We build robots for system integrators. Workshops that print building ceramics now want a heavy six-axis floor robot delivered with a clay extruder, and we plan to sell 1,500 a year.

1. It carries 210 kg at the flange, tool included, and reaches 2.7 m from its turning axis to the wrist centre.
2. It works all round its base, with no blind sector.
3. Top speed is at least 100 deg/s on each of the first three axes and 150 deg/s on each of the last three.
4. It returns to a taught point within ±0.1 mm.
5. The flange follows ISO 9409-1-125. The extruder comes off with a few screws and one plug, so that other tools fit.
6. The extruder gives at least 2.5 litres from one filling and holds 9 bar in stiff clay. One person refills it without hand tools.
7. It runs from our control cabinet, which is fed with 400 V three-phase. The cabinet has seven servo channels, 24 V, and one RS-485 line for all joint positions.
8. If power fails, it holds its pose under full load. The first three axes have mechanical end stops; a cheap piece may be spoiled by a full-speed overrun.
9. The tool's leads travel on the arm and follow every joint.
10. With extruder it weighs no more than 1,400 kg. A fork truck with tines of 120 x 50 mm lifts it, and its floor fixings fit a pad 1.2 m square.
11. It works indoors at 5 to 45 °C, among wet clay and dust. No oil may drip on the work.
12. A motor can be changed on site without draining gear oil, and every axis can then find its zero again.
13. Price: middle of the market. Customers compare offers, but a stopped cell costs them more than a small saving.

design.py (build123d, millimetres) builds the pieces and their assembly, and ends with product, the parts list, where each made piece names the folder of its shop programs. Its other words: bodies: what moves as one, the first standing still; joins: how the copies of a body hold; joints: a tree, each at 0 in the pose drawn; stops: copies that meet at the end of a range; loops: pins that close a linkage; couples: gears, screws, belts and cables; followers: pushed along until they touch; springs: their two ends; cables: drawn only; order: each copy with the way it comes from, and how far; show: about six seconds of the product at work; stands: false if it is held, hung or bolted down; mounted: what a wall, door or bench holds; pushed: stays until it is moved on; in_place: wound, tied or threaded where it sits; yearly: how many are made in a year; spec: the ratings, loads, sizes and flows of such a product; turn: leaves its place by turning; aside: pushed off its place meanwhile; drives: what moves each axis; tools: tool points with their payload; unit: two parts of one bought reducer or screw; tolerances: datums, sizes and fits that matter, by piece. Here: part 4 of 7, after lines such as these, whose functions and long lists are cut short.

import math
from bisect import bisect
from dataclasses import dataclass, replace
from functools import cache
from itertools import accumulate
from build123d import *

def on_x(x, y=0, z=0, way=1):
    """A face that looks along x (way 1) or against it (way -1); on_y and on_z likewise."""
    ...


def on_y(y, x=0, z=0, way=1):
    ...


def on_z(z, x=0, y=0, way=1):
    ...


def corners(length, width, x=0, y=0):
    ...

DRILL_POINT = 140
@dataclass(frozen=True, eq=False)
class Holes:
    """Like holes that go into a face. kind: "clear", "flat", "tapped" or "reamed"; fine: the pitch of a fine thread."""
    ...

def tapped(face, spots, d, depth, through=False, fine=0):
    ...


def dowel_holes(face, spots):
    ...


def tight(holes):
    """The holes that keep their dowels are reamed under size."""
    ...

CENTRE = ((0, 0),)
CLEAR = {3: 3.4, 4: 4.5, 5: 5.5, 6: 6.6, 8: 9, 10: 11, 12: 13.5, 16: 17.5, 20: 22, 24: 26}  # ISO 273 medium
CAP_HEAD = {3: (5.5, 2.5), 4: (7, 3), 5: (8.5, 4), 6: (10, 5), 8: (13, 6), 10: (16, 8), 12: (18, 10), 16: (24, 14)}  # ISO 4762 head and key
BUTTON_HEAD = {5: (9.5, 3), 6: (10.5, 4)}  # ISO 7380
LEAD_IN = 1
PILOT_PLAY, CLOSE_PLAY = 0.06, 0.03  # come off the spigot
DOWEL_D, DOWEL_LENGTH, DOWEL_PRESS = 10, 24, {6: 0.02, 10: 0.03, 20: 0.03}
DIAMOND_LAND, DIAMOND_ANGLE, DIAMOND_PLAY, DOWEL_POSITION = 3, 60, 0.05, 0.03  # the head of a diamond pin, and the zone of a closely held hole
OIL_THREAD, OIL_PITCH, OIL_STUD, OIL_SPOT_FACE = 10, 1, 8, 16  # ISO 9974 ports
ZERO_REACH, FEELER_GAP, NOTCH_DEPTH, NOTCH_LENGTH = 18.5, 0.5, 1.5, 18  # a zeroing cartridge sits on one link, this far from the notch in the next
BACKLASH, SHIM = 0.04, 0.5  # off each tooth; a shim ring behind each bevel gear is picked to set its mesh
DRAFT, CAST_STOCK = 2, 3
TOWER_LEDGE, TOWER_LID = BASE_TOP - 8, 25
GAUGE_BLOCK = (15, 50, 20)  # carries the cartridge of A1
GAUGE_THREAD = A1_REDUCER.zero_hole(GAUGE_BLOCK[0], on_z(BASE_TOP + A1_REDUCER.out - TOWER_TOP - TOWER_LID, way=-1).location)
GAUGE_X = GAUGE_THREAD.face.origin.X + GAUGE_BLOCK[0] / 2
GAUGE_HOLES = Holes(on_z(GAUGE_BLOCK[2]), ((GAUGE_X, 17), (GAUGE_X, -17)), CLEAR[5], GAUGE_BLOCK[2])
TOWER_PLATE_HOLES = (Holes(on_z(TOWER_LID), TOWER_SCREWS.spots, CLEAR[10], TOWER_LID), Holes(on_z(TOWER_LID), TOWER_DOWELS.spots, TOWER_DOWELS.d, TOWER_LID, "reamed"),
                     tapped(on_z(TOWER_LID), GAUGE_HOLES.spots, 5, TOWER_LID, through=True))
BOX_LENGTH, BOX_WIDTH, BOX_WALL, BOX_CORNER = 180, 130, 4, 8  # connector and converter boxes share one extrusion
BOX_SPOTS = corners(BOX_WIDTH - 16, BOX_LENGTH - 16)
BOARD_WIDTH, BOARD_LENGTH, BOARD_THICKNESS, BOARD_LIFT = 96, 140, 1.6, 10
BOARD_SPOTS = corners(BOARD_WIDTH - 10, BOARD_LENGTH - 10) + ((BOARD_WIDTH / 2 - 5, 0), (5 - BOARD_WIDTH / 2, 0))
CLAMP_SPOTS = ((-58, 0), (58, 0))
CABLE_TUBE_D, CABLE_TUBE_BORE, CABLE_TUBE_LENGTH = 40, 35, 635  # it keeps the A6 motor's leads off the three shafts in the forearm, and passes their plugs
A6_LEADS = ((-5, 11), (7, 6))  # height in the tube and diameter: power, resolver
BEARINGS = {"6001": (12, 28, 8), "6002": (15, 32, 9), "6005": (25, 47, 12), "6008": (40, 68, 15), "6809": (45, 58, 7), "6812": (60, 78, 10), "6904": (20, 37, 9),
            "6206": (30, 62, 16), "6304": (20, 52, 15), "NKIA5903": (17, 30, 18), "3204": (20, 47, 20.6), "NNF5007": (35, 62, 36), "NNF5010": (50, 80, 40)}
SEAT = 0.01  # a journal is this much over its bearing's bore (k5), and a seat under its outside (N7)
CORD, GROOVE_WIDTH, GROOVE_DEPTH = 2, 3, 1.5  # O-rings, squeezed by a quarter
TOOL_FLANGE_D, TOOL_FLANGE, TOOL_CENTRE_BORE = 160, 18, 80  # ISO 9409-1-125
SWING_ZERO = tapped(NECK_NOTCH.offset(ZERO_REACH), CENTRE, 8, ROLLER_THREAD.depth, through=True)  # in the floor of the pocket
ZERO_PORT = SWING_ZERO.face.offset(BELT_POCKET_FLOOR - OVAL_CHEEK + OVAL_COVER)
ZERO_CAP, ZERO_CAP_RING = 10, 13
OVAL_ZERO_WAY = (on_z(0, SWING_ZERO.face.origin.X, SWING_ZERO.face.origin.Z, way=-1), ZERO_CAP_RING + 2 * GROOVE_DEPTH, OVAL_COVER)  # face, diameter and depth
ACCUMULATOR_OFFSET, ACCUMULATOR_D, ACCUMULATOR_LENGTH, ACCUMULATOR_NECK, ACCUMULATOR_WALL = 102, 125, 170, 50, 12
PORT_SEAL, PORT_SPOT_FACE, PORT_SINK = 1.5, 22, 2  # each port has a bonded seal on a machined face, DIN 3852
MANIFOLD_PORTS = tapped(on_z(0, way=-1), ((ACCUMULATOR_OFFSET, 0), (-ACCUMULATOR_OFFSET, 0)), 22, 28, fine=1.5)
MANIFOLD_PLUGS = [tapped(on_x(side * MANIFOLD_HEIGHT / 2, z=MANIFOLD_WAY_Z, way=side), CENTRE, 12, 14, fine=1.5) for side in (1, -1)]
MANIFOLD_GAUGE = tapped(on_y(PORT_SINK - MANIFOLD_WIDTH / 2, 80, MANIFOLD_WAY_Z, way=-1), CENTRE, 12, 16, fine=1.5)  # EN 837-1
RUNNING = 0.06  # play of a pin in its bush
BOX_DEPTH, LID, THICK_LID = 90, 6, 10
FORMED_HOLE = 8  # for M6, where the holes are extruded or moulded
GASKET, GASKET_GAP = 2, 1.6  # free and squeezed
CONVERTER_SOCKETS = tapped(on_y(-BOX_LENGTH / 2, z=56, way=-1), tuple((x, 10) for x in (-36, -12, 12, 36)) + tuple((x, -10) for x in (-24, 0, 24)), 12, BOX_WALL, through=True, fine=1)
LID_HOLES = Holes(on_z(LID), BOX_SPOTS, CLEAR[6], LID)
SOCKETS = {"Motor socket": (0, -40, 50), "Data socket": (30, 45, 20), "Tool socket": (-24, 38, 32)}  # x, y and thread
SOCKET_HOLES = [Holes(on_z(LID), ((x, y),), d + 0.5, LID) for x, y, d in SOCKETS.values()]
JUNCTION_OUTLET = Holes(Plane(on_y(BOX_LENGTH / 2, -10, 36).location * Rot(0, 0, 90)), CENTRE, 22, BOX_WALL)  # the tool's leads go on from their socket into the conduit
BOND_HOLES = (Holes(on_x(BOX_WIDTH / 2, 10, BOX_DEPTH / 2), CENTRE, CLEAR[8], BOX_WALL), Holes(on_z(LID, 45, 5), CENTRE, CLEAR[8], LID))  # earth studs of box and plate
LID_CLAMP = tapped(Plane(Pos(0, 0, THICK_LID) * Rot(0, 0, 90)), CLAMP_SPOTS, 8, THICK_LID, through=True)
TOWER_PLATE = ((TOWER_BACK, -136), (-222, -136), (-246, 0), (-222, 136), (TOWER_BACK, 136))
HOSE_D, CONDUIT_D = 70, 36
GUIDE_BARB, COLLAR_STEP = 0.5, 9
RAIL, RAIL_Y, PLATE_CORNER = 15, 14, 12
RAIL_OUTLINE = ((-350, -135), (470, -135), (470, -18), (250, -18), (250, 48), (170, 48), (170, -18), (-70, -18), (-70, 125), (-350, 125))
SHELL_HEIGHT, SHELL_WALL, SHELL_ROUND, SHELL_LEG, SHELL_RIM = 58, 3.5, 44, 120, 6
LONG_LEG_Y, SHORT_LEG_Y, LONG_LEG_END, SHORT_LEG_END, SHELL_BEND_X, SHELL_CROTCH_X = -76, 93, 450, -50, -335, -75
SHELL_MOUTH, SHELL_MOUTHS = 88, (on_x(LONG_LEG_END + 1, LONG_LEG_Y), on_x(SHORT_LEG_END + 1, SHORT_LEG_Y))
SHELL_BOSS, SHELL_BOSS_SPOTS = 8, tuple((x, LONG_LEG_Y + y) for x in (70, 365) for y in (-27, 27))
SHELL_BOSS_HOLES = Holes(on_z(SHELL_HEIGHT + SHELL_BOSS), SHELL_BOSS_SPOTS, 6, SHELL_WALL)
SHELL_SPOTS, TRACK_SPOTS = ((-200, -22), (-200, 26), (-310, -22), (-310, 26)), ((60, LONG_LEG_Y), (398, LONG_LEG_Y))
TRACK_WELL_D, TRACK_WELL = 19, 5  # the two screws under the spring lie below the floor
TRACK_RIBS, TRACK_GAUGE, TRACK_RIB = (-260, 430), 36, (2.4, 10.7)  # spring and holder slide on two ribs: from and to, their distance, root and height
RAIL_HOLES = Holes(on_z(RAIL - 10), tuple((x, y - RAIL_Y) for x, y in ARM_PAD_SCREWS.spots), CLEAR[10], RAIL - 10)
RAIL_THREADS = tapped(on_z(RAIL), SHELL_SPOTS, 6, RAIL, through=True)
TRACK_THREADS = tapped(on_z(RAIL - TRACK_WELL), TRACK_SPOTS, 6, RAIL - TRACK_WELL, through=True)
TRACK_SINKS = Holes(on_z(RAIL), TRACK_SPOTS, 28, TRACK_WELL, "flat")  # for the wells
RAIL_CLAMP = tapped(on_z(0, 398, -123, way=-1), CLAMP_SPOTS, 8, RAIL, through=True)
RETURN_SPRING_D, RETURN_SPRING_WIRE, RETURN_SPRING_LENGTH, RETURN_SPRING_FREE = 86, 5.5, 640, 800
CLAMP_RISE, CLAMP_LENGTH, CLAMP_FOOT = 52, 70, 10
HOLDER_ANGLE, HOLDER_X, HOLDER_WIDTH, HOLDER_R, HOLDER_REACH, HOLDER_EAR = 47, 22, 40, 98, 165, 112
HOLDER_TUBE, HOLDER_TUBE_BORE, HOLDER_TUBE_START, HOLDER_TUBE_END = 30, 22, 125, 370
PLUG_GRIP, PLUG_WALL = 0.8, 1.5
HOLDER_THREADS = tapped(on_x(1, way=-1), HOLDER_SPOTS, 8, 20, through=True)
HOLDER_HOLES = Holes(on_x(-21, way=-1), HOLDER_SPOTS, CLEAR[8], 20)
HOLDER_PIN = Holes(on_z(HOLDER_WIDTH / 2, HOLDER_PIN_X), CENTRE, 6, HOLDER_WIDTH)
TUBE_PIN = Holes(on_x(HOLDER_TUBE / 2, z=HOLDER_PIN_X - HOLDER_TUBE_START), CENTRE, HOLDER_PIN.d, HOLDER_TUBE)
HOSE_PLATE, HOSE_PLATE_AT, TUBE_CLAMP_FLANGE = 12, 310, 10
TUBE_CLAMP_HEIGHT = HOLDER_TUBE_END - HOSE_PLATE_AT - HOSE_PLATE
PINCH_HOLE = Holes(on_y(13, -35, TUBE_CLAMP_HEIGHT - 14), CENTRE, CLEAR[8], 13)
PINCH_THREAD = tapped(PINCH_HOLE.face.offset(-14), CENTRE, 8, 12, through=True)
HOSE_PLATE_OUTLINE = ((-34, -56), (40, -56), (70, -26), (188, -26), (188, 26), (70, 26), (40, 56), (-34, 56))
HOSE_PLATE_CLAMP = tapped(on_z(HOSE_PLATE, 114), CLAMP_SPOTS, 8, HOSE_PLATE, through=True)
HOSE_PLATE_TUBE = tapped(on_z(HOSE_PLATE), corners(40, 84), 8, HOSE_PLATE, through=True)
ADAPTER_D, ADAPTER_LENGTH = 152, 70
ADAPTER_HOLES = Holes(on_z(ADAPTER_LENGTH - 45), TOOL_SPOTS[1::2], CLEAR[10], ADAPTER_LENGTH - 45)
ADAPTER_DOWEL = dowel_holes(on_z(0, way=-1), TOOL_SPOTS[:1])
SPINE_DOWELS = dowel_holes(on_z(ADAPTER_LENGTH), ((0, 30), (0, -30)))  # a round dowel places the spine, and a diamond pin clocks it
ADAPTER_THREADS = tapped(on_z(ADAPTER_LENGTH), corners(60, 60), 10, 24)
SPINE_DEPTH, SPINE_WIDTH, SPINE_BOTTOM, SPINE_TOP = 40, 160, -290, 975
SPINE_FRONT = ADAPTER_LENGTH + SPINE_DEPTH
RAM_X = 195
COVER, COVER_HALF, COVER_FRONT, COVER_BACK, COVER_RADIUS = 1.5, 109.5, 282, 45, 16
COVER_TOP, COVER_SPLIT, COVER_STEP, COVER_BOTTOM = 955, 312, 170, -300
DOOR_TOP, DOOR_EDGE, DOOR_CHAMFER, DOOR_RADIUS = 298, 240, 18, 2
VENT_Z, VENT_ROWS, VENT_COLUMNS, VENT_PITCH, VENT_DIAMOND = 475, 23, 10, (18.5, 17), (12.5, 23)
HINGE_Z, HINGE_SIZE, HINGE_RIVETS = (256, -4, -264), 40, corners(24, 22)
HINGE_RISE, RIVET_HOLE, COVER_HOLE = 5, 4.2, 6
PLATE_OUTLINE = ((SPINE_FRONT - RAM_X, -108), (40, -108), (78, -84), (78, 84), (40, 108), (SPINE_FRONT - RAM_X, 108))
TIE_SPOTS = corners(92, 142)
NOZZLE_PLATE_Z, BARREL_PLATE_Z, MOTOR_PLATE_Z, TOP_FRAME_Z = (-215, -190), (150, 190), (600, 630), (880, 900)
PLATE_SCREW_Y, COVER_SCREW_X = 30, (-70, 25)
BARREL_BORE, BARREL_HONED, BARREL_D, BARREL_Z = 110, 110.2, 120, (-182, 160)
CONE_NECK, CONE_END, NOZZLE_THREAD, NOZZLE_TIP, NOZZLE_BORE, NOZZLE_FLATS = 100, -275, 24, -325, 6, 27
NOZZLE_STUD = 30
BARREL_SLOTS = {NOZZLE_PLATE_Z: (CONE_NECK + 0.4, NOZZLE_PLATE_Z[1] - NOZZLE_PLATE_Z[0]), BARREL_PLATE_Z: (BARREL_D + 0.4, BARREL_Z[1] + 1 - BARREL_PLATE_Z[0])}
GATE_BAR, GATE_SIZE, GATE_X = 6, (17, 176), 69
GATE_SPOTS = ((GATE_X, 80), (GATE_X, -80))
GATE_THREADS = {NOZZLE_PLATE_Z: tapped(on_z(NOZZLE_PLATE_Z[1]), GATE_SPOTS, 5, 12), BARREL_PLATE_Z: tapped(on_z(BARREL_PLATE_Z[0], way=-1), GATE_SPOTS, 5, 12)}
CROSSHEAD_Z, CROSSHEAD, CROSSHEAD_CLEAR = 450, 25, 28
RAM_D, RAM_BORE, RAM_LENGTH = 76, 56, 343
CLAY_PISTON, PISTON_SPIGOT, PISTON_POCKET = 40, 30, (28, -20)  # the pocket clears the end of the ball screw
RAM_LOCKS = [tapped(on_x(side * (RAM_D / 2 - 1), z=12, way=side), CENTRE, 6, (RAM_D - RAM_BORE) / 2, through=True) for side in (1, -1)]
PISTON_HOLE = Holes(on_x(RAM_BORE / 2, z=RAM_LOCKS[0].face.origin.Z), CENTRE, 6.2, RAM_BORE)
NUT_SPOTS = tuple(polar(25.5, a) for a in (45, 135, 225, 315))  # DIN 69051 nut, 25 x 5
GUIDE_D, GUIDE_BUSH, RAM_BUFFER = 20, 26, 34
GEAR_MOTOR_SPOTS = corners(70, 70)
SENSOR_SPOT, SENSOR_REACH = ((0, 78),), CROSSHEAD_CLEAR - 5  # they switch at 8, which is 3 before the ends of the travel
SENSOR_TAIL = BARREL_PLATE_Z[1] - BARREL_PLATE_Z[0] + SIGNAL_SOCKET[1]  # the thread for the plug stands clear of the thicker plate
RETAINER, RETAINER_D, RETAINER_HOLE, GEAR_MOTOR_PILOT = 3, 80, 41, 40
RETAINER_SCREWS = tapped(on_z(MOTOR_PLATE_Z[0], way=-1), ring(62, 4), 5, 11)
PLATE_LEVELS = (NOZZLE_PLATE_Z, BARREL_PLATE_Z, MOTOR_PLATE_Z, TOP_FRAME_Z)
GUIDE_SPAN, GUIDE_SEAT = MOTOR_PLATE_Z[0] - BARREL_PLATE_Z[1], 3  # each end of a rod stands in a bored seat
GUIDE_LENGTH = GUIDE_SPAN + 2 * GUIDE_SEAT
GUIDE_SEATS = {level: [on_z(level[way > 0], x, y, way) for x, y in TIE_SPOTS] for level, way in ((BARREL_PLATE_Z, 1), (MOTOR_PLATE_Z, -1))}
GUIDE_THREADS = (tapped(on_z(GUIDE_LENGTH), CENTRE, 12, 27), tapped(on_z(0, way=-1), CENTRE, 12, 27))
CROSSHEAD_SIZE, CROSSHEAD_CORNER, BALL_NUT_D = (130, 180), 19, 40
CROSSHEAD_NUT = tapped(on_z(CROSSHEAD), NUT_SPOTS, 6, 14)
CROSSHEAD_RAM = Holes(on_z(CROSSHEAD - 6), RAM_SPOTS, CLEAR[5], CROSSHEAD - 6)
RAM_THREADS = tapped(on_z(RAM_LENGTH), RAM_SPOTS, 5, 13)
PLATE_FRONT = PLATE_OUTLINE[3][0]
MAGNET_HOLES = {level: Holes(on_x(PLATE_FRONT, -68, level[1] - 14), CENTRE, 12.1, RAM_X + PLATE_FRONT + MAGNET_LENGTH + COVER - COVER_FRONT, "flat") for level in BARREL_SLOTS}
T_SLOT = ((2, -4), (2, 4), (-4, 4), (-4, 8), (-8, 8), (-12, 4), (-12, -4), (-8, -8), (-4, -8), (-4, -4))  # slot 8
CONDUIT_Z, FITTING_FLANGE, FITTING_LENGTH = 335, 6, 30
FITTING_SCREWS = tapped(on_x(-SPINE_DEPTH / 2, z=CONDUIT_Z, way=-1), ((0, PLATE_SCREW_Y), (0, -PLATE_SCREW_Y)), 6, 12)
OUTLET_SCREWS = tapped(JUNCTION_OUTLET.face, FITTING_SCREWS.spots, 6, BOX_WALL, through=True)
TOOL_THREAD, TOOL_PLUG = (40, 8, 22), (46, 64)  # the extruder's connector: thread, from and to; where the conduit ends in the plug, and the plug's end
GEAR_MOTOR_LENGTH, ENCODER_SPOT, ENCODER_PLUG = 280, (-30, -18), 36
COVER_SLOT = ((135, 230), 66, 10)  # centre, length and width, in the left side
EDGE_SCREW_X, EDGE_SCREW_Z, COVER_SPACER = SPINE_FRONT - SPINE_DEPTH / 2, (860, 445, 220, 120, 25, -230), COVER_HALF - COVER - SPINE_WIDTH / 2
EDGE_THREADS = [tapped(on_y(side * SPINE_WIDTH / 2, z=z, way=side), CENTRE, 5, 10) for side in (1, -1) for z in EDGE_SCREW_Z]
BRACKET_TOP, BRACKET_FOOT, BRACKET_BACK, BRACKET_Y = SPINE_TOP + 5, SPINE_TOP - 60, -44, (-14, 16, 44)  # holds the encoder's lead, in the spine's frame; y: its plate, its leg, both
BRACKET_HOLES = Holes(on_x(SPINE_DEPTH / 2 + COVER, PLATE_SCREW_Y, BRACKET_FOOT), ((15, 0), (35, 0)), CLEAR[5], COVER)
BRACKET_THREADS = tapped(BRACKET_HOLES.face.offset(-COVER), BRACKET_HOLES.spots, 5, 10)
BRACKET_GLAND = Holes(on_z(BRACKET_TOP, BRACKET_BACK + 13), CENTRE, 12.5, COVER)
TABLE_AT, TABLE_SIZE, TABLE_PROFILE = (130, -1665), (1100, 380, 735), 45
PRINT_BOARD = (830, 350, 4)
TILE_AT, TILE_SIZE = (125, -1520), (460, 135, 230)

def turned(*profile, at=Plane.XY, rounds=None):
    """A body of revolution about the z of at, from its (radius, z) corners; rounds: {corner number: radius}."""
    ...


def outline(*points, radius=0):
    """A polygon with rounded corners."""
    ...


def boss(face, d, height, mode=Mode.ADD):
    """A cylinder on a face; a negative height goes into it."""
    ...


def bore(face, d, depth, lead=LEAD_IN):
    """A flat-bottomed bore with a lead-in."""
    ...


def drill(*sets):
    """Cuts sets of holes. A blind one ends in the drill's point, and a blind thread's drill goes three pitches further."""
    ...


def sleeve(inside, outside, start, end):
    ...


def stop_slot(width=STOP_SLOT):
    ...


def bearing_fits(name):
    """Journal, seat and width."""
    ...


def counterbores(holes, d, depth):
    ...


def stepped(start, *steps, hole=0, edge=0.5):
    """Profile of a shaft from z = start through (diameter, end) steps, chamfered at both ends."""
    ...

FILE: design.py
def make_accumulator():
    r, start, end, wall = ACCUMULATOR_D / 2, ACCUMULATOR_NECK, ACCUMULATOR_NECK + ACCUMULATOR_LENGTH, ACCUMULATOR_WALL
    with BuildPart() as part:
        add(turned((0, start), (r - 8, start), (r + 1, (start + end) / 2), (r - 8, end), (0, end), rounds={1: 56, 3: 56, 2: 200}))
        add(turned(*shank(MANIFOLD_PORTS.d, 20), (17, 0), (17, end + 12), (0, end + 12)))
        with BuildSketch():
            RegularPolygon(20.5, 6, major_radius=False)
        extrude(amount=18)
        add(turned((0, -20), (4, -20), (4, start + wall), (r - wall, start + wall), (r - wall, end - wall), (0, end - wall), rounds={3: 45, 4: 45}), mode=Mode.SUBTRACT)
    return part.part


def make_breather():
    with BuildPart() as part:
        add(hexagon_bolt(5, 5, 8, 4, 9))
        boss(on_z(-5), 2.5, 18, Mode.SUBTRACT)  # the sintered filter is an open hole
    return part.part


def make_pressure_gauge():
    return turned(*shank(MANIFOLD_GAUGE.d, 12), (9, 0), (9, 30), (31.5, 30), (31.5, 58), (29, 58), (29, 56), (0, 56), rounds={6: 5})


def make_charging_valve():
    """Test coupling with its cap on."""
    with BuildPart() as part:
        add(hexagon_bolt(OIL_THREAD, OIL_STUD, 17, 9))
        add(turned(*stepped(9, (14, 16), (20, 36), edge=1.5)))
    return part.part


def make_bursting_disc():
    with BuildPart() as part:
        add(hexagon_bolt(MANIFOLD_PLUGS[1].d, 12, 19, 8))
        boss(on_z(-12), 5, 11.5, Mode.SUBTRACT)
        boss(Plane.XY, 5, 8, Mode.SUBTRACT)
    return part.part


def port_seal(d):
    return sleeve(d + 0.4, d + 7, 0, PORT_SEAL)

# Boxes

def make_tower_plate():
    with BuildPart() as part:
        extrude(outline(*TOWER_PLATE, radius=LID), amount=TOWER_LID)
        extrude(stop_slot(), amount=TOWER_LID, mode=Mode.SUBTRACT)
        drill(*TOWER_PLATE_HOLES)
    return part.part


def make_gauge_block():
    with BuildPart() as part:
        with BuildSketch():
            with Locations((GAUGE_X, 0)):
                Rectangle(*GAUGE_BLOCK[:2])
        extrude(amount=GAUGE_BLOCK[2])
        drill(GAUGE_THREAD, GAUGE_HOLES)
    return part.part


def box_section():
    with BuildSketch() as sketch:
        RectangleRounded(BOX_WIDTH, BOX_LENGTH, BOX_CORNER)
        with BuildSketch(mode=Mode.SUBTRACT) as room:
            Rectangle(BOX_WIDTH - 2 * BOX_WALL, BOX_LENGTH - 30)
            Rectangle(BOX_WIDTH - 30, BOX_LENGTH - 2 * BOX_WALL)
            fillet(room.vertices(), 3)
        with Locations(*BOX_SPOTS):
            Circle(FORMED_HOLE / 2, mode=Mode.SUBTRACT)
    return sketch.sketch


def make_junction_box():
    with BuildPart() as part:
        extrude(box_section(), amount=BOX_DEPTH)
        drill(JUNCTION_OUTLET, OUTLET_SCREWS, BOND_HOLES[0])
    return part.part


def make_converter_box():
    with BuildPart() as part:
        extrude(box_section(), amount=BOX_DEPTH)
        drill(CONVERTER_SOCKETS)
    return part.part


def make_box_gasket():
    with BuildPart() as part:
        extrude(box_section(), amount=GASKET)
    return part.part


def make_lid(thickness, *holes):
    with BuildPart() as part:
        with BuildSketch():
            RectangleRounded(BOX_WIDTH, BOX_LENGTH, BOX_CORNER)
        extrude(amount=thickness)
        drill(replace(LID_HOLES, face=on_z(thickness), depth=thickness), *holes)
    return part.part


def make_converter_lid():
    return make_lid(THICK_LID, LID_CLAMP)


def make_connector_plate():
    return make_lid(LID, *SOCKET_HOLES, BOND_HOLES[1])


def make_socket(name):
    """Keyed circular panel socket."""
    r = SOCKETS[name][2] / 2
    with BuildPart() as part:
        add(turned((0, -14), (r, -14), (r, LID), (r + 5, LID), (r + 5, LID + 4), (r + 1, LID + 4), (r + 1, 30), (r - 2, 30), (r - 2, 14), (0, 14)))
        with Locations((r - 2, 0, 22)):
            Box(3, 3, 16)
    return part.part


def make_socket_nut(name):
    return nut(SOCKETS[name][2], SOCKETS[name][2] + 7, -6)


def make_converter_board():
    with BuildPart() as part:
        with BuildSketch():
            Rectangle(BOARD_WIDTH, BOARD_LENGTH)
            with Locations(*BOARD_SPOTS):
                Circle(1.6, mode=Mode.SUBTRACT)
        extrude(amount=BOARD_THICKNESS)
    return part.part


# Hose pack

def make_hose_rail():
    with BuildPart() as part:
        extrude(outline(*RAIL_OUTLINE, radius=PLATE_CORNER), amount=RAIL)
        drill(RAIL_HOLES, counterbores(RAIL_HOLES, 18, 10), RAIL_THREADS, TRACK_SINKS, TRACK_THREADS, RAIL_CLAMP)
    return part.part


def shell_outline(inset, past=0):
    """The J of the hose return housing; its legs run on by past."""
    half, middle = SHELL_LEG / 2 - inset, (LONG_LEG_Y + SHORT_LEG_Y) / 2
    long, short, bend = LONG_LEG_END - inset + past, SHORT_LEG_END - inset + past, (SHORT_LEG_Y - LONG_LEG_Y) / 2
    with BuildSketch() as sketch:
        with BuildLine():
            Polyline((SHELL_BEND_X, LONG_LEG_Y - half), (long, LONG_LEG_Y - half), (long, LONG_LEG_Y + half), (SHELL_CROTCH_X, LONG_LEG_Y + half))
            CenterArc((SHELL_CROTCH_X, middle), bend - half, 270, -180)
            Polyline((SHELL_CROTCH_X, SHORT_LEG_Y - half), (short, SHORT_LEG_Y - half), (short, SHORT_LEG_Y + half), (SHELL_BEND_X, SHORT_LEG_Y + half))
            CenterArc((SHELL_BEND_X, middle), bend + half, 90, 180)
        make_face()
    return sketch.sketch


@cache
def shell_form(inset, bosses):
    """The outside (inset 0) or the inside of a half shell."""
    height = SHELL_HEIGHT - inset
    with BuildPart() as part:
        extrude(shell_outline(inset, 60), amount=height, dir=(0, 0, 1), taper=DRAFT)
        fillet([e for e in part.edges().group_by(Axis.Z)[-1] if e.geom_type != GeomType.LINE or abs(e.tangent_at().X) > 0.5], SHELL_ROUND - inset)
        extrude(shell_outline(inset - 10, -10), amount=height + 5, dir=(0, 0, 1), taper=DRAFT, mode=Mode.INTERSECT)
        if bosses:
            with BuildSketch(Plane.XY.offset(30)):
                with Locations(*SHELL_BOSS_SPOTS):
                    SlotOverall(62 - 2 * inset, 34 - 2 * inset)
            extrude(amount=height + SHELL_BOSS - 30, taper=5)
            with BuildSketch(on_z(40, 140, LONG_LEG_Y)):  # ridge
                SlotOverall(560 - 2 * inset, 17 - 2 * inset)
            extrude(amount=height - 36, taper=5)
            with BuildSketch(on_z(10, 205, LONG_LEG_Y)):  # a shoulder along each side
                RectangleRounded(360 - 2 * inset, SHELL_LEG - 4 - 2 * inset, 8 - inset)
            extrude(amount=height - 34, taper=DRAFT)
    return part.part


def make_shell(bosses):
    with BuildPart() as part:
        add(shell_form(0, bosses))
        extrude(shell_outline(-SHELL_RIM, -SHELL_RIM - 8), amount=SHELL_WALL, dir=(0, 0, 1), taper=DRAFT)
        add(shell_form(SHELL_WALL, bosses), mode=Mode.SUBTRACT)
        for face in SHELL_MOUTHS:
            boss(face, SHELL_MOUTH, -10, Mode.SUBTRACT)
    return part.part


def make_upper_shell():
    with BuildPart() as part:
        add(make_shell(True))
        drill(SHELL_BOSS_HOLES)
    return part.part


def track_wells(wall=0):
    """The rooms for the two sunk screws, or with wall the bosses round them."""
    r, floor = TRACK_WELL_D / 2 + wall, SHELL_WALL - SHELL_HEIGHT - wall
    return [turned((0, -TRACK_WELL), (r, -TRACK_WELL), (r + 0.5, 1), (0, 1), at=on_z(floor, x, y)) for x, y in TRACK_SPOTS]


def make_lower_shell():
    (start, end), (root, height), floor = TRACK_RIBS, TRACK_RIB, on_z(SHELL_WALL - SHELL_HEIGHT)
    with BuildPart() as part:
        add(make_shell(False))
        mirror(about=Plane.XY, mode=Mode.REPLACE)
        with BuildSketch(floor):
            with Locations(*[((start + end) / 2, LONG_LEG_Y + side * TRACK_GAUGE / 2) for side in (1, -1)]):
                Rectangle(end - start, root)
        extrude(amount=height, taper=1)
        add(track_wells(SHELL_WALL))
        add(track_wells(), mode=Mode.SUBTRACT)
        drill(Holes(floor, SHELL_SPOTS, FORMED_HOLE, SHELL_WALL), Holes(floor.offset(-TRACK_WELL), TRACK_SPOTS, FORMED_HOLE, SHELL_WALL))
    return part.part


def make_shell_latch():
    """Over-centre clip on the shells' rims; the rim's edge is x = 0."""
    with BuildPart() as part:
        extrude(Plane.XZ * outline((-5, -12), (-5, 16), (0, 26), (9, 22), (13, 0), (11, -34), (5, -34), (3, -12), radius=1.5), amount=12, both=True)
        Box(10, 30, 2 * SHELL_WALL, align=(Align.MAX, Align.CENTER, Align.CENTER), mode=Mode.SUBTRACT)
    return part.part


def shell_collar_profile(hole=HOSE_D + 6, length=24):
    """A ring whose groove sits in the shells' mouth; z = 0 is the end of the leg."""
    r, wide = SHELL_MOUTH / 2, hole / 2 + GUIDE_BARB + 0.5
    return [(wide, -14), (r + 4, -14), (r + 4, -5.6), (r - 0.2, -5.6), (r - 0.2, 0.2), (r + 13, 0.2), (r + 13, 4), (r + 10, 4), (r + 10, 7), (r + 13, 7), (r + 13, length - 12),
            (r + 7, length), (hole / 2 + 4, length), (hole / 2, length - 4), (hole / 2, COLLAR_STEP), (wide, COLLAR_STEP)]


def make_shell_collar():
    with BuildPart() as part:
        add(turned(*shell_collar_profile()))
    return part.part


def hose_guide_profile():
    """Its barb snaps behind the step in the collar."""
    r, catch = HOSE_D / 2, COLLAR_STEP - 0.2
    spigot, barb = r + 2.85, r + 3 + GUIDE_BARB
    return [(r + 0.5, 3), (spigot, 3), (barb, catch - 2), (barb, catch), (spigot, catch), (spigot, 24), (r + 15, 24), (r + 15, 30), (r + 6, 56), (r + 4, 56), (r + 0.5, 44)]


def make_hose_guide():
    with BuildPart() as part:
        add(turned(*hose_guide_profile()))
    return part.part


def make_return_spring():
    return make_tube(RETURN_SPRING_D, RETURN_SPRING_D - 2 * RETURN_SPRING_WIRE, RETURN_SPRING_LENGTH)


def make_spring_holder():
    r = HOSE_D / 2
    return turned((r, -25), (r + 8, -25), (r + 14, 0), (r + 8, 25), (r, 25), rounds={2: 80})


def make_hose_clamp():
    """Split clamp on a foot; the hose runs along y."""
    with BuildPart() as part:
        with BuildSketch():
            RectangleRounded(140, 44, 8)
        extrude(amount=CLAMP_FOOT)
        Box(HOSE_D - 6, 40, CLAMP_RISE, align=(Align.CENTER, Align.CENTER, Align.MIN))
        r, half = HOSE_D / 2 + 13, CLAMP_LENGTH / 2
        add(turned((0, -half), (r - 5, -half), (r, 10 - half), (r, half - 10), (r - 5, half), (0, half), at=on_y(0, z=CLAMP_RISE)))
        with Locations((0, 0, CLAMP_RISE + r)):
            Box(16, 36, 16)
        boss(on_y(-half, z=CLAMP_RISE), HOSE_D + 1, CLAMP_LENGTH, Mode.SUBTRACT)
        drill(Holes(on_z(CLAMP_FOOT), CLAMP_SPOTS, CLEAR[8], CLAMP_FOOT))
    return part.part


def holder_outline(side):
    """Half of the clamp ring round the tool adapter; the half toward +x carries the tube."""
    with BuildSketch() as sketch:
        Circle(HOLDER_R - 10)
        Rectangle(42, 2 * HOLDER_EAR)
        if side > 0:
            add(outline((10, -HOLDER_R + 12), (60, -70), (HOLDER_TUBE_START, -24), (HOLDER_REACH, -24), (HOLDER_REACH, 24), (HOLDER_TUBE_START, 24), (60, 70), (10, HOLDER_R - 12)))
        Circle(ADAPTER_D / 2, mode=Mode.SUBTRACT)
        with Locations((side * 201, 0)):
            Rectangle(400, 400, mode=Mode.INTERSECT)
        fillet([v for v in sketch.vertices() if abs(abs(v.X) - 21) < 0.01 and abs(v.Y) < HOLDER_EAR - 1 or v.X == HOLDER_TUBE_START], 10.5)
    return sketch.sketch


def make_holder_ring():
    with BuildPart() as part:
        extrude(holder_outline(1), amount=HOLDER_WIDTH / 2, both=True)
        bore(on_x(HOLDER_REACH), HOLDER_TUBE, HOLDER_REACH - HOLDER_TUBE_START)
        drill(HOLDER_THREADS, HOLDER_PIN)
    return part.part


def make_holder_cap():
    with BuildPart() as part:
        extrude(holder_outline(-1), amount=HOLDER_WIDTH / 2, both=True)
        drill(HOLDER_HOLES)
    return part.part


def make_tube(d, hole, length, *holes):
    with BuildPart() as part:
        with BuildSketch():
            Circle(d / 2)
            if hole:
                Circle(hole / 2, mode=Mode.SUBTRACT)
        extrude(amount=length)
        if holes:
            drill(*holes)
    return part.part


def make_holder_tube():
    return make_tube(HOLDER_TUBE - RUNNING, HOLDER_TUBE_BORE, HOLDER_TUBE_END - HOLDER_TUBE_START, TUBE_PIN)


def make_tube_plug():
    """A hollow plug, whose three thin ribs bend as they enter the tube."""
    stem = HOLDER_TUBE_BORE - 3
    ribs = [step for z in (-12, -8, -4) for step in ((HOLDER_TUBE_BORE + PLUG_GRIP, z + 1), (stem, z + 4))]
    with BuildPart() as part:
        add(turned(*stepped(-12, *ribs, (HOLDER_TUBE - 0.5, PLUG_WALL))))
        bore(on_z(-12, way=-1), stem - 2 * PLUG_WALL, 12, lead=0)
    return part.part


def make_hose_plate():
    with BuildPart() as part:
        extrude(outline(*HOSE_PLATE_OUTLINE, radius=PLATE_CORNER), amount=HOSE_PLATE)
        drill(Holes(on_z(HOSE_PLATE), CENTRE, HOLDER_TUBE + 2, HOSE_PLATE), HOSE_PLATE_CLAMP, HOSE_PLATE_TUBE)
    return part.part


def make_tube_clamp():
    """Flanged slit clamp."""
    height = TUBE_CLAMP_HEIGHT
    with BuildPart() as part:
        with BuildSketch():
            RectangleRounded(60, 104, 10)
        extrude(amount=TUBE_CLAMP_FLANGE)
        add(turned((0, 0), (28, 0), (28, height), (0, height), rounds={2: 4}))
        with Locations((-32, 0, height - 14)):
            Box(24, 26, 22)
        with Locations((-30, 0, height / 2)):
            Box(60, 2, height, mode=Mode.SUBTRACT)
        drill(PINCH_HOLE, PINCH_THREAD, Holes(on_z(height), CENTRE, HOLDER_TUBE, height), Holes(on_z(TUBE_CLAMP_FLANGE), HOSE_PLATE_TUBE.spots, CLEAR[8], TUBE_CLAMP_FLANGE))
    return part.part


# Extruder

def tool_adapter_profile():
    return stepped(-7, (TOOL_CENTRE_BORE - PILOT_PLAY, 0), (ADAPTER_D, ADAPTER_LENGTH), hole=40, edge=1)


def make_tool_adapter():
    with BuildPart() as part:
        add(turned(*tool_adapter_profile()))
        drill(ADAPTER_HOLES, counterbores(ADAPTER_HOLES, 18, ADAPTER_LENGTH - ADAPTER_HOLES.depth), tight(ADAPTER_DOWEL), tight(SPINE_DOWELS), ADAPTER_THREADS)
    return part.part


def spine_section():
    with BuildSketch() as sketch:
        RectangleRounded(SPINE_DEPTH, SPINE_WIDTH, 4)
        for place in [Pos(side * SPINE_DEPTH / 2, y) * Rot(0, 0, 90 - 90 * side) for side in (1, -1) for y in (-62, 0, 62)]:
            add(place * outline(*T_SLOT, radius=0.8), mode=Mode.SUBTRACT)
        with Locations(*[(0, side * y) for side in (1, -1) for y in (16, 45)]):
            RectangleRounded(SPINE_DEPTH - 10, 9, 3, mode=Mode.SUBTRACT)
    return sketch.sketch


def spine_holes():
    """For the screws of the adapter and of the four plates, for the cables and their socket, and for dowels, covers and bracket."""
    face, levels = on_x(SPINE_DEPTH / 2), [sum(z) / 2 for z in PLATE_LEVELS]
    return (Holes(face, ADAPTER_THREADS.spots, CLEAR[10], SPINE_DEPTH),
            Holes(face, tuple((z, side * PLATE_SCREW_Y) for z in levels for side in (1, -1)), CLEAR[8], SPINE_DEPTH),
            Holes(face, ((CONDUIT_Z, 0),), 21, SPINE_DEPTH), FITTING_SCREWS, dowel_holes(on_x(-SPINE_DEPTH / 2, way=-1), SPINE_DOWELS.spots), *EDGE_THREADS, BRACKET_THREADS)


def make_spine():
    with BuildPart() as part:
        extrude(on_z(SPINE_BOTTOM) * spine_section(), amount=SPINE_TOP - SPINE_BOTTOM)
        drill(*spine_holes())
    return part.part


def make_cable_bracket():
    (plate, leg, both), front = BRACKET_Y, SPINE_DEPTH / 2 + COVER
    with BuildPart() as part:
        with BuildSketch(on_y(both, way=-1)):
            for inset, mode in ((0, Mode.ADD), (COVER, Mode.SUBTRACT)):
                with BuildSketch(mode=mode) as side:
                    add(outline((BRACKET_BACK, BRACKET_FOOT), (front - inset, BRACKET_FOOT), (front - inset, BRACKET_TOP - inset), (BRACKET_BACK, BRACKET_TOP - inset)))
                    fillet(side.vertices().sort_by_distance((front, BRACKET_TOP, 0))[0], DOOR_RADIUS + COVER - inset)
        extrude(amount=both - plate)
        with Locations((SPINE_DEPTH / 2 - DOOR_RADIUS - 2 * COVER, leg, BRACKET_TOP)):
            Box(20, both - plate, BRACKET_TOP - BRACKET_FOOT, align=(Align.MIN, Align.MAX, Align.MAX), mode=Mode.SUBTRACT)
        drill(BRACKET_HOLES, BRACKET_GLAND)
    return part.part


def fitting_flange():
    with BuildPart() as part:
        with BuildSketch():
            RectangleRounded(CONDUIT_D + 10, 2 * PLATE_SCREW_Y + 20, 12)
        extrude(amount=FITTING_FLANGE)
        drill(Holes(on_z(FITTING_FLANGE), FITTING_SCREWS.spots, CLEAR[6], FITTING_FLANGE))
    return part.part


def make_conduit_fitting():
    with BuildPart() as part:
        add(fitting_flange())
        add(turned(*stepped(0, (CONDUIT_D + 8, FITTING_LENGTH), edge=1.5)))
        bore(on_z(FITTING_LENGTH), CONDUIT_D + 0.5, FITTING_LENGTH - FITTING_FLANGE)
        drill(Holes(on_z(FITTING_FLANGE), CENTRE, 21, FITTING_FLANGE))
    return part.part


def make_extruder_socket():
    """The key and the contacts of socket and plug are left out"""
    with BuildPart() as part:
        add(fitting_flange())
        add(turned(*stepped(0, TOOL_THREAD[::2], edge=1)))
        bore(on_z(TOOL_THREAD[2]), TOOL_THREAD[0] - 6, 12)
    return part.part


def make_extruder_plug():
    (d, start, end), (floor, length) = TOOL_THREAD, TOOL_PLUG
    with BuildPart() as part:
        add(turned(*stepped(start, (d + 8, end + 8), (CONDUIT_D + 8, length), edge=1.5)))
        bore(on_z(start, way=-1), d, end - start, 0)
        bore(on_z(length), CONDUIT_D + 0.5, length - floor)
    return part.part


def cover_screw_levels(level):
    return (level[0] + 10, level[1] - 10) if level == BARREL_PLATE_Z else (sum(level) / 2,)


def plate_outline():
    return outline(*PLATE_OUTLINE, radius=6)


def plate_edge_holes(level):
    """Threads for the spine behind and for the covers at both sides."""
    sides = [tapped(on_y(side * (COVER_HALF - COVER), z=z, way=side), tuple((x, 0) for x in COVER_SCREW_X), 5, 10) for side in (1, -1) for z in cover_screw_levels(level)]
    return [tapped(on_x(SPINE_FRONT - RAM_X, z=sum(level) / 2, way=-1), ((0, PLATE_SCREW_Y), (0, -PLATE_SCREW_Y)), 8, 18), *sides]


def plate_holes(level):
    """Holes along the ram."""
    top, thick = on_z(level[1]), level[1] - level[0]
    ties, sensor = Holes(top, TIE_SPOTS, CLEAR[12], thick), tapped(top, SENSOR_SPOT, 12, thick, through=True, fine=1)
    return {NOZZLE_PLATE_Z: [ties], BARREL_PLATE_Z: [ties, sensor, Holes(top, ((-74, 0),), 10, thick)], TOP_FRAME_Z: [],
            MOTOR_PLATE_Z: [ties, sensor, tapped(top, GEAR_MOTOR_SPOTS, 6, 14), Holes(top, ((-68, 0),), 20, thick)]}[level]


def plate_bores(level):
    """Diameters and depths from below."""
    thick = level[1] - level[0]
    return {NOZZLE_PLATE_Z: [], BARREL_PLATE_Z: [(BARREL_BORE + 2, thick)], MOTOR_PLATE_Z: [bearing_fits("3204")[1:], (GEAR_MOTOR_PILOT, thick)], TOP_FRAME_Z: [(140, thick)]}[level]


def barrel_slot(width):
    """Open toward the door."""
    with BuildSketch() as sketch:
        with Locations((PLATE_FRONT / 2, 0)):
            SlotCenterToCenter(PLATE_FRONT, width)
    return sketch.sketch


def make_plate(level, *more):
    with BuildPart() as part:
        extrude(on_z(level[0]) * plate_outline(), amount=level[1] - level[0])
        for k, (d, depth) in enumerate(plate_bores(level)):
            bore(on_z(level[0], way=-1), d, depth, 0 if k else LEAD_IN)
        if level in BARREL_SLOTS:
            width, depth = BARREL_SLOTS[level]
            extrude(on_z(level[0]) * barrel_slot(width), amount=depth, mode=Mode.SUBTRACT)
            drill(GATE_THREADS[level], MAGNET_HOLES[level])
        for face in GUIDE_SEATS.get(level, ()):
            bore(face, GUIDE_D, GUIDE_SEAT, 0.5)
        drill(*plate_edge_holes(level), *plate_holes(level), *more)
    return part.part


def make_nozzle_plate():
    return make_plate(NOZZLE_PLATE_Z)


def make_barrel_plate():
    return make_plate(BARREL_PLATE_Z)


def make_motor_plate():
    return make_plate(MOTOR_PLATE_Z, RETAINER_SCREWS)


def make_top_frame():
    return make_plate(TOP_FRAME_Z)


def gate_outline():
    return outline(*corners(*GATE_SIZE, GATE_X), radius=6)


def make_gate_bar():
    with BuildPart() as part:
        extrude(gate_outline(), amount=GATE_BAR)
        drill(Holes(on_z(GATE_BAR), GATE_SPOTS, COVER_HOLE, GATE_BAR))
    return part.part


def make_bearing_retainer():
    return make_tube(RETAINER_D, RETAINER_HOLE, RETAINER, Holes(on_z(RETAINER), RETAINER_SCREWS.spots, CLEAR[5], RETAINER))


def make_guide_rod():
    return make_tube(GUIDE_D - RUNNING, 0, GUIDE_LENGTH, *GUIDE_THREADS)


def make_crosshead():
    with BuildPart() as part:
        extrude(outline(*corners(*CROSSHEAD_SIZE), radius=CROSSHEAD_CORNER), amount=CROSSHEAD)
        bore(on_z(CROSSHEAD), BALL_NUT_D, CROSSHEAD)
        for x, y in TIE_SPOTS:
            bore(on_z(CROSSHEAD, x, y), GUIDE_BUSH, CROSSHEAD)
        drill(CROSSHEAD_NUT, CROSSHEAD_RAM, counterbores(CROSSHEAD_RAM, 10, CROSSHEAD - CROSSHEAD_RAM.depth))
    return part.part


def make_ram():
    return make_tube(RAM_D, RAM_BORE, RAM_LENGTH, RAM_THREADS, *RAM_LOCKS, *[counterbores(holes, 11, 1) for holes in RAM_LOCKS])


def clay_piston_profile():
    d, groove, (pocket, floor) = BARREL_BORE - 0.4, BARREL_BORE - 6.6, PISTON_POCKET
    outside = stepped(-CLAY_PISTON, (d, -33), (groove, -28), (d, -12), (groove, -7), (d, 0), (RAM_BORE - 0.4, PISTON_SPIGOT), edge=1)
    return [*outside[:-1], (pocket / 2, PISTON_SPIGOT), (pocket / 2, floor), (0, floor)]


def make_clay_piston():
    with BuildPart() as part:
        add(turned(*clay_piston_profile()))
        drill(PISTON_HOLE)
    return part.part


def barrel_profile():
    """Both ends lead the O-rings in."""
    r, (low, high) = BARREL_HONED / 2, BARREL_Z
    return [(r + 1, low), (BARREL_D / 2, low), (BARREL_D / 2, high), (r + 1, high), (r, high - 2.5), (r, low + 2.5)]


def make_barrel():
    with BuildPart() as part:
        add(turned(*barrel_profile()))
    return part.part


def cone_profile():
    (under, seat), top, spigot, groove = NOZZLE_PLATE_Z, BARREL_Z[0] + 12, BARREL_BORE / 2 - 0.2, BARREL_BORE / 2 - 3.3
    return [(NOZZLE_THREAD / 2, CONE_END), (20, CONE_END), (CONE_NECK / 2, under), (CONE_NECK / 2, seat), (BARREL_D / 2, seat), (BARREL_D / 2, BARREL_Z[0]), (spigot, BARREL_Z[0]),
            (spigot, top - 9), (groove, top - 9), (groove, top - 4), (spigot, top - 4), (spigot, top - 1), (spigot - 1, top), (46, top), (NOZZLE_THREAD / 2, CONE_END + NOZZLE_STUD)]


def make_cone():
    with BuildPart() as part:
        add(turned(*cone_profile()))
    return part.part


def nozzle_profile():
    r, top = NOZZLE_THREAD / 2, CONE_END + NOZZLE_STUD
    return [(NOZZLE_BORE / 2, NOZZLE_TIP), (5, NOZZLE_TIP), (16, CONE_END - 16), (16, CONE_END), (r - 2.2, CONE_END), (r - 2.2, CONE_END + 6), (r, CONE_END + 6), (r, top - 2),
            (r - 2, top), (7, top), (7, NOZZLE_TIP + 20), (NOZZLE_BORE / 2, NOZZLE_TIP + 20 - 4 / math.tan(math.radians(DRILL_POINT / 2)))]


def make_nozzle():
    with BuildPart() as part:
        add(turned(*nozzle_profile()))
        with Locations(*[(0, side * (NOZZLE_FLATS / 2 + 5), CONE_END - 3) for side in (1, -1)]):  # spanner flats
            Box(40, 10, 30, align=(Align.CENTER, Align.CENTER, Align.MAX), mode=Mode.SUBTRACT)
    return part.part


def folded(half, back, radius):
    """Section of a cover that is open behind; half: the corners of its left side, outside."""
    points = [(back - 60, COVER_HALF), *half]
    with BuildSketch() as sketch:
        skin = add(outline(*points, *[(x, -y) for x, y in points[::-1]], radius=radius + COVER))
        offset(skin, -COVER, mode=Mode.SUBTRACT)
        with Locations((back, 0)):
            Rectangle(100, 300, align=(Align.MAX, Align.CENTER), mode=Mode.SUBTRACT)
    return sketch.sketch


def vents():
    """Corners (y, z) of each diamond."""
    (across, up), (w, h) = VENT_PITCH, VENT_DIAMOND
    centres = [((k - (VENT_COLUMNS - 1 - row % 2) / 2) * across, VENT_Z + row * up) for row in range(VENT_ROWS) for k in range(VENT_COLUMNS - row % 2)]
    return [((y + w / 2, z), (y, z + h / 2), (y - w / 2, z), (y, z - h / 2)) for y, z in centres]


def cover_screws(upper):
    """(x, z) of the screws in one side of the upper cover, or in a side panel."""
    spots = [(RAM_X + x, z) for level in PLATE_LEVELS for z in cover_screw_levels(level) for x in COVER_SCREW_X] + [(EDGE_SCREW_X, z) for z in EDGE_SCREW_Z]
    return [(x, z) for x, z in spots if (z > COVER_STEP) == upper]


def hinge_rivets(leaf, heights=HINGE_Z):
    """(x, z) of the rivets in the fixed (-1) or the moving (1) leaves."""
    return [(DOOR_EDGE + x, z + up) for z in heights for x, up in HINGE_RIVETS if x * leaf > 0]


def side_holes(spots, d, start=-COVER_HALF):
    return Holes(on_y(start, way=-1), spots, d, COVER_HALF - start)

def make_upper_cover():
    with BuildPart() as part:
        extrude(on_z(COVER_STEP) * folded([(COVER_FRONT, COVER_HALF)], COVER_BACK, COVER_RADIUS), amount=COVER_TOP - COVER_STEP)
        with Locations((DOOR_EDGE - 1, 0, COVER_SPLIT)):
            Box(100, 300, 200, align=(Align.MIN, Align.CENTER, Align.MAX), mode=Mode.SUBTRACT)
        add([Solid.extrude(Face(Wire.make_polygon([(COVER_FRONT + 1, y, z) for y, z in vent])), (-4, 0, 0)) for vent in vents()], mode=Mode.SUBTRACT)
        with BuildSketch(on_y(COVER_HALF, *COVER_SLOT[0])):
            SlotOverall(*COVER_SLOT[1:], rotation=90)
        extrude(amount=-COVER, mode=Mode.SUBTRACT)
        drill(side_holes(cover_screws(True), COVER_HOLE), side_holes(hinge_rivets(-1, HINGE_Z[:1]), RIVET_HOLE, 0))
    return part.part


def side_panel_outline():
    return outline((ADAPTER_LENGTH, COVER_BOTTOM), (DOOR_EDGE - 1, COVER_BOTTOM), (DOOR_EDGE - 1, COVER_STEP - 1), (ADAPTER_LENGTH, COVER_STEP - 1), radius=2)


def make_side_panel(rivets=()):
    with BuildPart() as part:
        extrude(side_panel_outline(), amount=COVER)
        drill(Holes(on_z(COVER), cover_screws(False), COVER_HOLE, COVER), Holes(on_z(COVER), rivets, RIVET_HOLE, COVER))
    return part.part


def make_hinge_panel():
    return make_side_panel(hinge_rivets(-1, HINGE_Z[1:]))


def make_door():
    with BuildPart() as part:
        half = [(COVER_FRONT - DOOR_CHAMFER, COVER_HALF), (COVER_FRONT, COVER_HALF - DOOR_CHAMFER)]
        extrude(on_z(COVER_BOTTOM) * folded(half, DOOR_EDGE + 1, DOOR_RADIUS), amount=DOOR_TOP - COVER_BOTTOM)
        drill(side_holes(hinge_rivets(1), RIVET_HOLE, 0))
    return part.part


def make_hinge_leaf(leaf):
    """Surface hinge about z; the fixed leaf (-1) has the outer knuckles and the pin."""
    knuckles = [(-HINGE_SIZE / 2, 10), (HINGE_SIZE / 2 - 10, 10)] if leaf < 0 else [(10.1 - HINGE_SIZE / 2, HINGE_SIZE - 20.2)]
    with BuildPart() as part:
        with BuildSketch(on_y(-HINGE_RISE, leaf * 12.6)):
            RectangleRounded(15, HINGE_SIZE, 1)
        extrude(amount=2.5)
        for start, length in knuckles:
            boss(on_z(start), 9, length)
            with Locations((leaf * 4, 1.25 - HINGE_RISE, start + length / 2)):
                Box(8, 2.5, length)
        boss(on_z(-HINGE_SIZE / 2), 4.1 if leaf > 0 else 4, HINGE_SIZE, Mode.SUBTRACT if leaf > 0 else Mode.ADD)
        drill(Holes(on_y(0), [p for p in HINGE_RIVETS if p[0] * leaf > 0], RIVET_HOLE, HINGE_RISE))
    return part.part


def drive_end(play=0):
    with BuildSketch() as sketch:
        Circle(7 + play)
        with Locations((6.5, 0)):
            Rectangle(5 + 2 * play, 5 + 2 * play)  # key, DIN 6885
    return sketch.sketch


def make_ball_screw():
    d, _, width = BEARINGS["3204"]
    with BuildPart() as part:
        add(turned(*stepped(-GUIDE_SPAN, (25, 0), (d + SEAT, width), (d, width + 8), (17, 32))))
        extrude(on_z(32) * drive_end(), amount=28)
    return part.part


def make_lock_nut():
    """DIN 981 KM4."""
    with BuildPart() as part:
        add(turned((10, 0), (13, 0), (16, 1.7), (16, 6), (10, 6)))
        with PolarLocations(16, 4):
            Box(4, 4, 14, mode=Mode.SUBTRACT)
    return part.part


def make_ball_nut():
    with BuildPart() as part:
        add(turned(*stepped(-41, (BALL_NUT_D - PILOT_PLAY, 0), (62, 10), hole=25.1)))
        drill(Holes(on_z(10), NUT_SPOTS, CLEAR[6], 10))
    return part.part


def make_gear_motor():
    with BuildPart() as part:
        with BuildSketch():
            RectangleRounded(90, 90, 8)
        extrude(amount=10)
        boss(Plane.XY, 80, 110)
        add(turned(*stepped(-3, (GEAR_MOTOR_PILOT - PILOT_PLAY, 1))))
        with BuildSketch(Plane.XY.offset(110)):
            Rectangle(86, 86)
            with GridLocations(86, 86, 2, 2):
                RectangleRounded(30, 30, 7, mode=Mode.SUBTRACT)
        extrude(amount=GEAR_MOTOR_LENGTH - 110)
        boss(on_x(-43, z=200, way=-1), 18, 25)
        boss(on_z(170, -68), 22, 45)
        boss(on_z(GEAR_MOTOR_LENGTH, *ENCODER_SPOT), 16, ENCODER_PLUG)
        add(turned((0, -3), (15.05, -3), (15.05, 36), (30.05, 36), (30.05, 100.1), (0, 100.1)), mode=Mode.SUBTRACT)
        drill(Holes(on_z(10), GEAR_MOTOR_SPOTS, CLEAR[6], 10))
    return part.part


def make_gear_motor_output():
    with BuildPart() as part:
        add(turned((0, 2), (15, 2), (15, 36.1), (30, 36.1), (30, 100), (0, 100)))
        extrude(drive_end(0.02), amount=31, mode=Mode.SUBTRACT)
    return part.part


def make_limit_sensor():
    """M12 inductive sensor with its lock nut on z = 0 and its face above."""
    with BuildPart() as part:
        add(turned(*stepped(-SENSOR_TAIL, (12, SENSOR_REACH))))
        with BuildSketch():
            RegularPolygon(8.5, 6, major_radius=False)
        extrude(amount=4)
    return part.part


# What the robot works on

def make_table():
    (length, depth, height), half = TABLE_SIZE, TABLE_PROFILE / 2
    x, y = length / 2 - half, depth / 2 - half
    with BuildSketch() as profile:
        Rectangle(TABLE_PROFILE, TABLE_PROFILE)
        with PolarLocations(half, 4):
            Rectangle(16, 10, mode=Mode.SUBTRACT)
    with BuildPart() as part:
        for leg_x, leg_y in corners(2 * x, 2 * y):
            extrude(on_z(0, leg_x, leg_y) * profile.sketch, amount=height - TABLE_PROFILE)
            inner = math.copysign(1, -leg_x)
            bracket = [(leg_x + inner * (half + u), v) for u, v in ((0, 0), (60, 0), (60, 20), (16, 26), (16, 170), (0, 170))]
            extrude(on_y(leg_y, way=-1) * outline(*bracket), amount=20, both=True)
        for side in (1, -1):
            extrude(on_y(-depth / 2, side * x, height - half) * profile.sketch, amount=depth)
            extrude(Plane((side * x, -y, height - 190), x_dir=(1, 0, 0), z_dir=(0, 1, -0.8)) * profile.sketch, amount=math.hypot(2 * y, 1.6 * y))
        extrude(on_x(-x, -y, height - 160) * profile.sketch, amount=2 * x)
        with Locations((0, 0, height - 20)):
            Box(2 * (x - half), depth, 36)
    return part.part


def make_print_board():
    with BuildPart() as part:
        Box(*PRINT_BOARD, align=(Align.CENTER, Align.CENTER, Align.MIN))
    return part.part


def make_clay_tile():
    """A hollow, pleated block with inner webs."""
    (length, depth, height), cells = TILE_SIZE, 8

    def pleats(z):
        front = [(length * (k / 32 - 0.5), -depth * (0.6 + 0.3 * math.sin(math.pi * k / 32)) + 20 * math.sin(k * math.pi / 2.5 + 1.6 * math.sin(z / 70 + k / 5)), z) for k in range(33)]
        return Wire([Edge.make_spline(front, parameters=list(range(33))), *Wire.make_polygon([front[-1], (length / 2, 0, z), (-length / 2, 0, z), front[0]], close=False).edges()])

    step = (length - 16) / cells
    with BuildPart() as part:
        add(Solid.make_loft([pleats(height * k / 4) for k in range(5)]))
        for k in range(cells):
            x, deep = step * (k - cells / 2), 28 - depth * (0.6 + 0.3 * math.sin(math.pi * (k + 0.5) / cells))
            extrude(outline((x + 5, -7), (x + step - 5, -7), (x + step / 2, deep + 8)), amount=height, mode=Mode.SUBTRACT)
            if k:
                extrude(outline((x, -18), (x + step / 2 - 5, deep + 4), (x - step / 2 + 5, deep + 4)), amount=height, mode=Mode.SUBTRACT)
    return part.part


# Standard parts

def shank(d, length):
    return (0, -length), (d / 2 - 0.6, -length), (d / 2, 0.6 - length), (d / 2, 0)


@cache
def cap_screw(d, length):
    head, key = CAP_HEAD[d]
    with BuildPart() as part:
        add(turned(*shank(d, length), (head / 2, 0), (head / 2, 0.9 * d), (0.44 * head, d), (0, d)))
        with BuildSketch(Plane.XY.offset(d)):
            RegularPolygon(key / 2, 6, major_radius=False)
        extrude(amount=-0.55 * d, mode=Mode.SUBTRACT)
    return part.part


@cache
def button_screw(d, length):
    (head, key), top = BUTTON_HEAD[d], 0.55 * d
    with BuildPart() as part:
        add(turned(*shank(d, length), (head / 2, 0), (head / 2, 0.15 * top), (0.45 * head, 0.4 * top), (0.2 * head + 0.3, top), (0, top)))
        with BuildSketch(Plane.XY.offset(top)):
            RegularPolygon(key / 2, 6, major_radius=False)
        extrude(amount=-0.6 * top, mode=Mode.SUBTRACT)
    return part.part


def set_screw(d, length):
    with BuildPart() as part:
        add(turned(*stepped(-length, (d, 0), edge=0.6)))
        with BuildSketch():
            RegularPolygon(d / 4, 6, major_radius=False)
        extrude(amount=-d / 2, mode=Mode.SUBTRACT)
    return part.part


def hexagon_bolt(d, length, flats, head, stud=0):
    with BuildPart() as part:
        add(turned(*shank(d, length), (d / 2, head + stud), (0, head + stud)))
        with BuildSketch():
            RegularPolygon(flats / 2, 6, major_radius=False)
        extrude(amount=head)
    return part.part


def nut(d, flats, height):
    with BuildPart() as part:
        with BuildSketch():
            RegularPolygon(flats / 2, 6, major_radius=False)
            Circle(d / 2, mode=Mode.SUBTRACT)
        extrude(amount=height)
    return part.part


def make_hinge_rivet():
    return turned((0, -6.4), (2, -5.8), (3.5, -4), (2, -4), (2, 0), (3.5, 0), (2, 1.8), (0, 2.4))


def bearing_ring(name, inner):
    d, outside, width = BEARINGS[name]
    gap, rim = (0, d / 2) if inner else (0.05, outside / 2)
    land, race = (d / 2 + share * (outside - d) + gap for share in (0.16, 0.34))
    low, high = 0.25 * width - gap, 0.75 * width + gap  # the row of balls is a ridge on the inner ring
    edge = rim + (0.4 if inner else -0.4)
    return turned((rim, 0.4), (edge, 0), (land, 0), (land, low), (race, low), (race, high), (land, high), (land, width), (edge, width), (rim, width - 0.4))


def circlip(groove, outside):
    with BuildPart() as part:
        with BuildSketch():
            Circle(outside / 2)
            with Locations(*[(outside / 2 - 1, side * 2.6) for side in (1, -1)]):
                Circle(1.8)
                Circle(0.75, mode=Mode.SUBTRACT)
            Circle(groove / 2, mode=Mode.SUBTRACT)
            Rectangle(outside, 2, align=(Align.MIN, Align.CENTER), mode=Mode.SUBTRACT)
        extrude(amount=1)
    return part.part


def o_ring(inside, cord):
    with BuildPart() as part:
        Torus((inside + cord) / 2, cord / 2)
    return part.part


def make_lifting_eye():
    with BuildPart() as part:
        add(turned(*shank(16, 27), (17.5, 0), (17.5, 6), (11, 13), (0, 13)))
        with Locations(Pos(0, 0, 34) * Rot(90, 0, 0)):
            Torus(24.5, 7)
    return part.part


def make_zeroing_cartridge():
    """With its cap on. A spring holds the feeler clear of the next link until the probe pushes it into the notch; drawn as one piece"""
    tip = FEELER_GAP - ZERO_REACH
    with BuildPart() as part:
        add(hexagon_bolt(8, 10, 13, 5))
        add(turned(*stepped(5, (10, 7), (14, 7 + ZERO_CAP), edge=1)))
        add(turned((0, tip), (0.3, tip), (2, tip + 3), (2, 0), (0, 0)))
    return part.part


def make_long_zeroing_cartridge():
    """Its cap comes off with a hexagon key; drawn as one piece"""
    d, top = OVAL_ZERO_WAY[1] - 0.4, (ZERO_PORT.origin - SWING_ZERO.face.origin).length
    groove = top - ZERO_CAP / 2
    with BuildPart() as part:
        add(make_zeroing_cartridge())
        add(turned(*stepped(5, (14, top - ZERO_CAP - 2), (10, top - ZERO_CAP), (d, groove - GROOVE_WIDTH / 2), (ZERO_CAP_RING, groove + GROOVE_WIDTH / 2), (d, top))))
        with BuildSketch(Plane.XY.offset(top)):
            RegularPolygon(2.5, 6, major_radius=False)
        extrude(amount=-3, mode=Mode.SUBTRACT)
    return part.part


def screw_plug(d, stud):
    with BuildPart() as part:
        add(turned(*shank(d, stud), (0.7 * d, 0), (0.7 * d, 3.5), (0.7 * d - 0.5, 4), (0, 4)))
        with BuildSketch(Plane.XY.offset(4)):
            RegularPolygon(d / 4, 6, major_radius=False)
        extrude(amount=-5, mode=Mode.SUBTRACT)
    return part.part


def dowel(d=DOWEL_D, length=DOWEL_LENGTH):
    return turned(*stepped(0, (d, length), edge=1))


def make_diamond_pin(shank_d=DOWEL_D):
    """Its head bears on two lands, and is relieved along y."""
    head, slope = DOWEL_D - DIAMOND_PLAY, math.tan(math.radians(DIAMOND_ANGLE / 2))
    tip = (math.sqrt(head ** 2 - DIAMOND_LAND ** 2) + DIAMOND_LAND / slope) / 2
    with BuildPart() as part:
        add(turned(*stepped(0, (shank_d, DOWEL_LENGTH / 2), (head, DOWEL_LENGTH), edge=1)))
        with BuildSketch(Plane.XY.offset(DOWEL_LENGTH / 2)):
            Circle(DOWEL_D)
            Polygon((tip, 0), (0, tip * slope), (-tip, 0), (0, -tip * slope), mode=Mode.SUBTRACT)
        extrude(amount=DOWEL_LENGTH / 2, mode=Mode.SUBTRACT)
    return part.part


def diamond_seats(holes):
    """Each pin is pressed in with its relief toward the middle of the pattern."""
    return [seat * Rot(0, 0, math.degrees(math.atan2(-x, y))) for seat, (x, y) in zip(holes.seats(-DOWEL_LENGTH / 2), holes.spots)]


def shim(inside, outside, end):
    return sleeve(inside + 0.1, outside, end - SHIM, end)


def lip_seal(d, outside, start, end):
    """Its lip is at the end, toward the oil."""
    shaft, seat = d / 2, outside / 2 + 0.15
    return turned((shaft + 0.5, start), (seat, start), (seat, end), (seat - 1.5, end), (seat - 1.5, start + 2), (shaft + 2, start + 2), (shaft + 2, end - 0.5), (shaft + 0.5, end - 0.5), (shaft - 0.3, end - 2))


def make_cable_grommet():
    """Its halves close round the two leads; drawn as one piece"""
    with BuildPart() as part:
        add(turned(*stepped(-14, (CABLE_TUBE_BORE + 0.4, 0), (CABLE_TUBE_D - 1, 2))))
        drill(*[Holes(on_z(2, x), CENTRE, d, 16) for x, d in A6_LEADS])
    return part.part
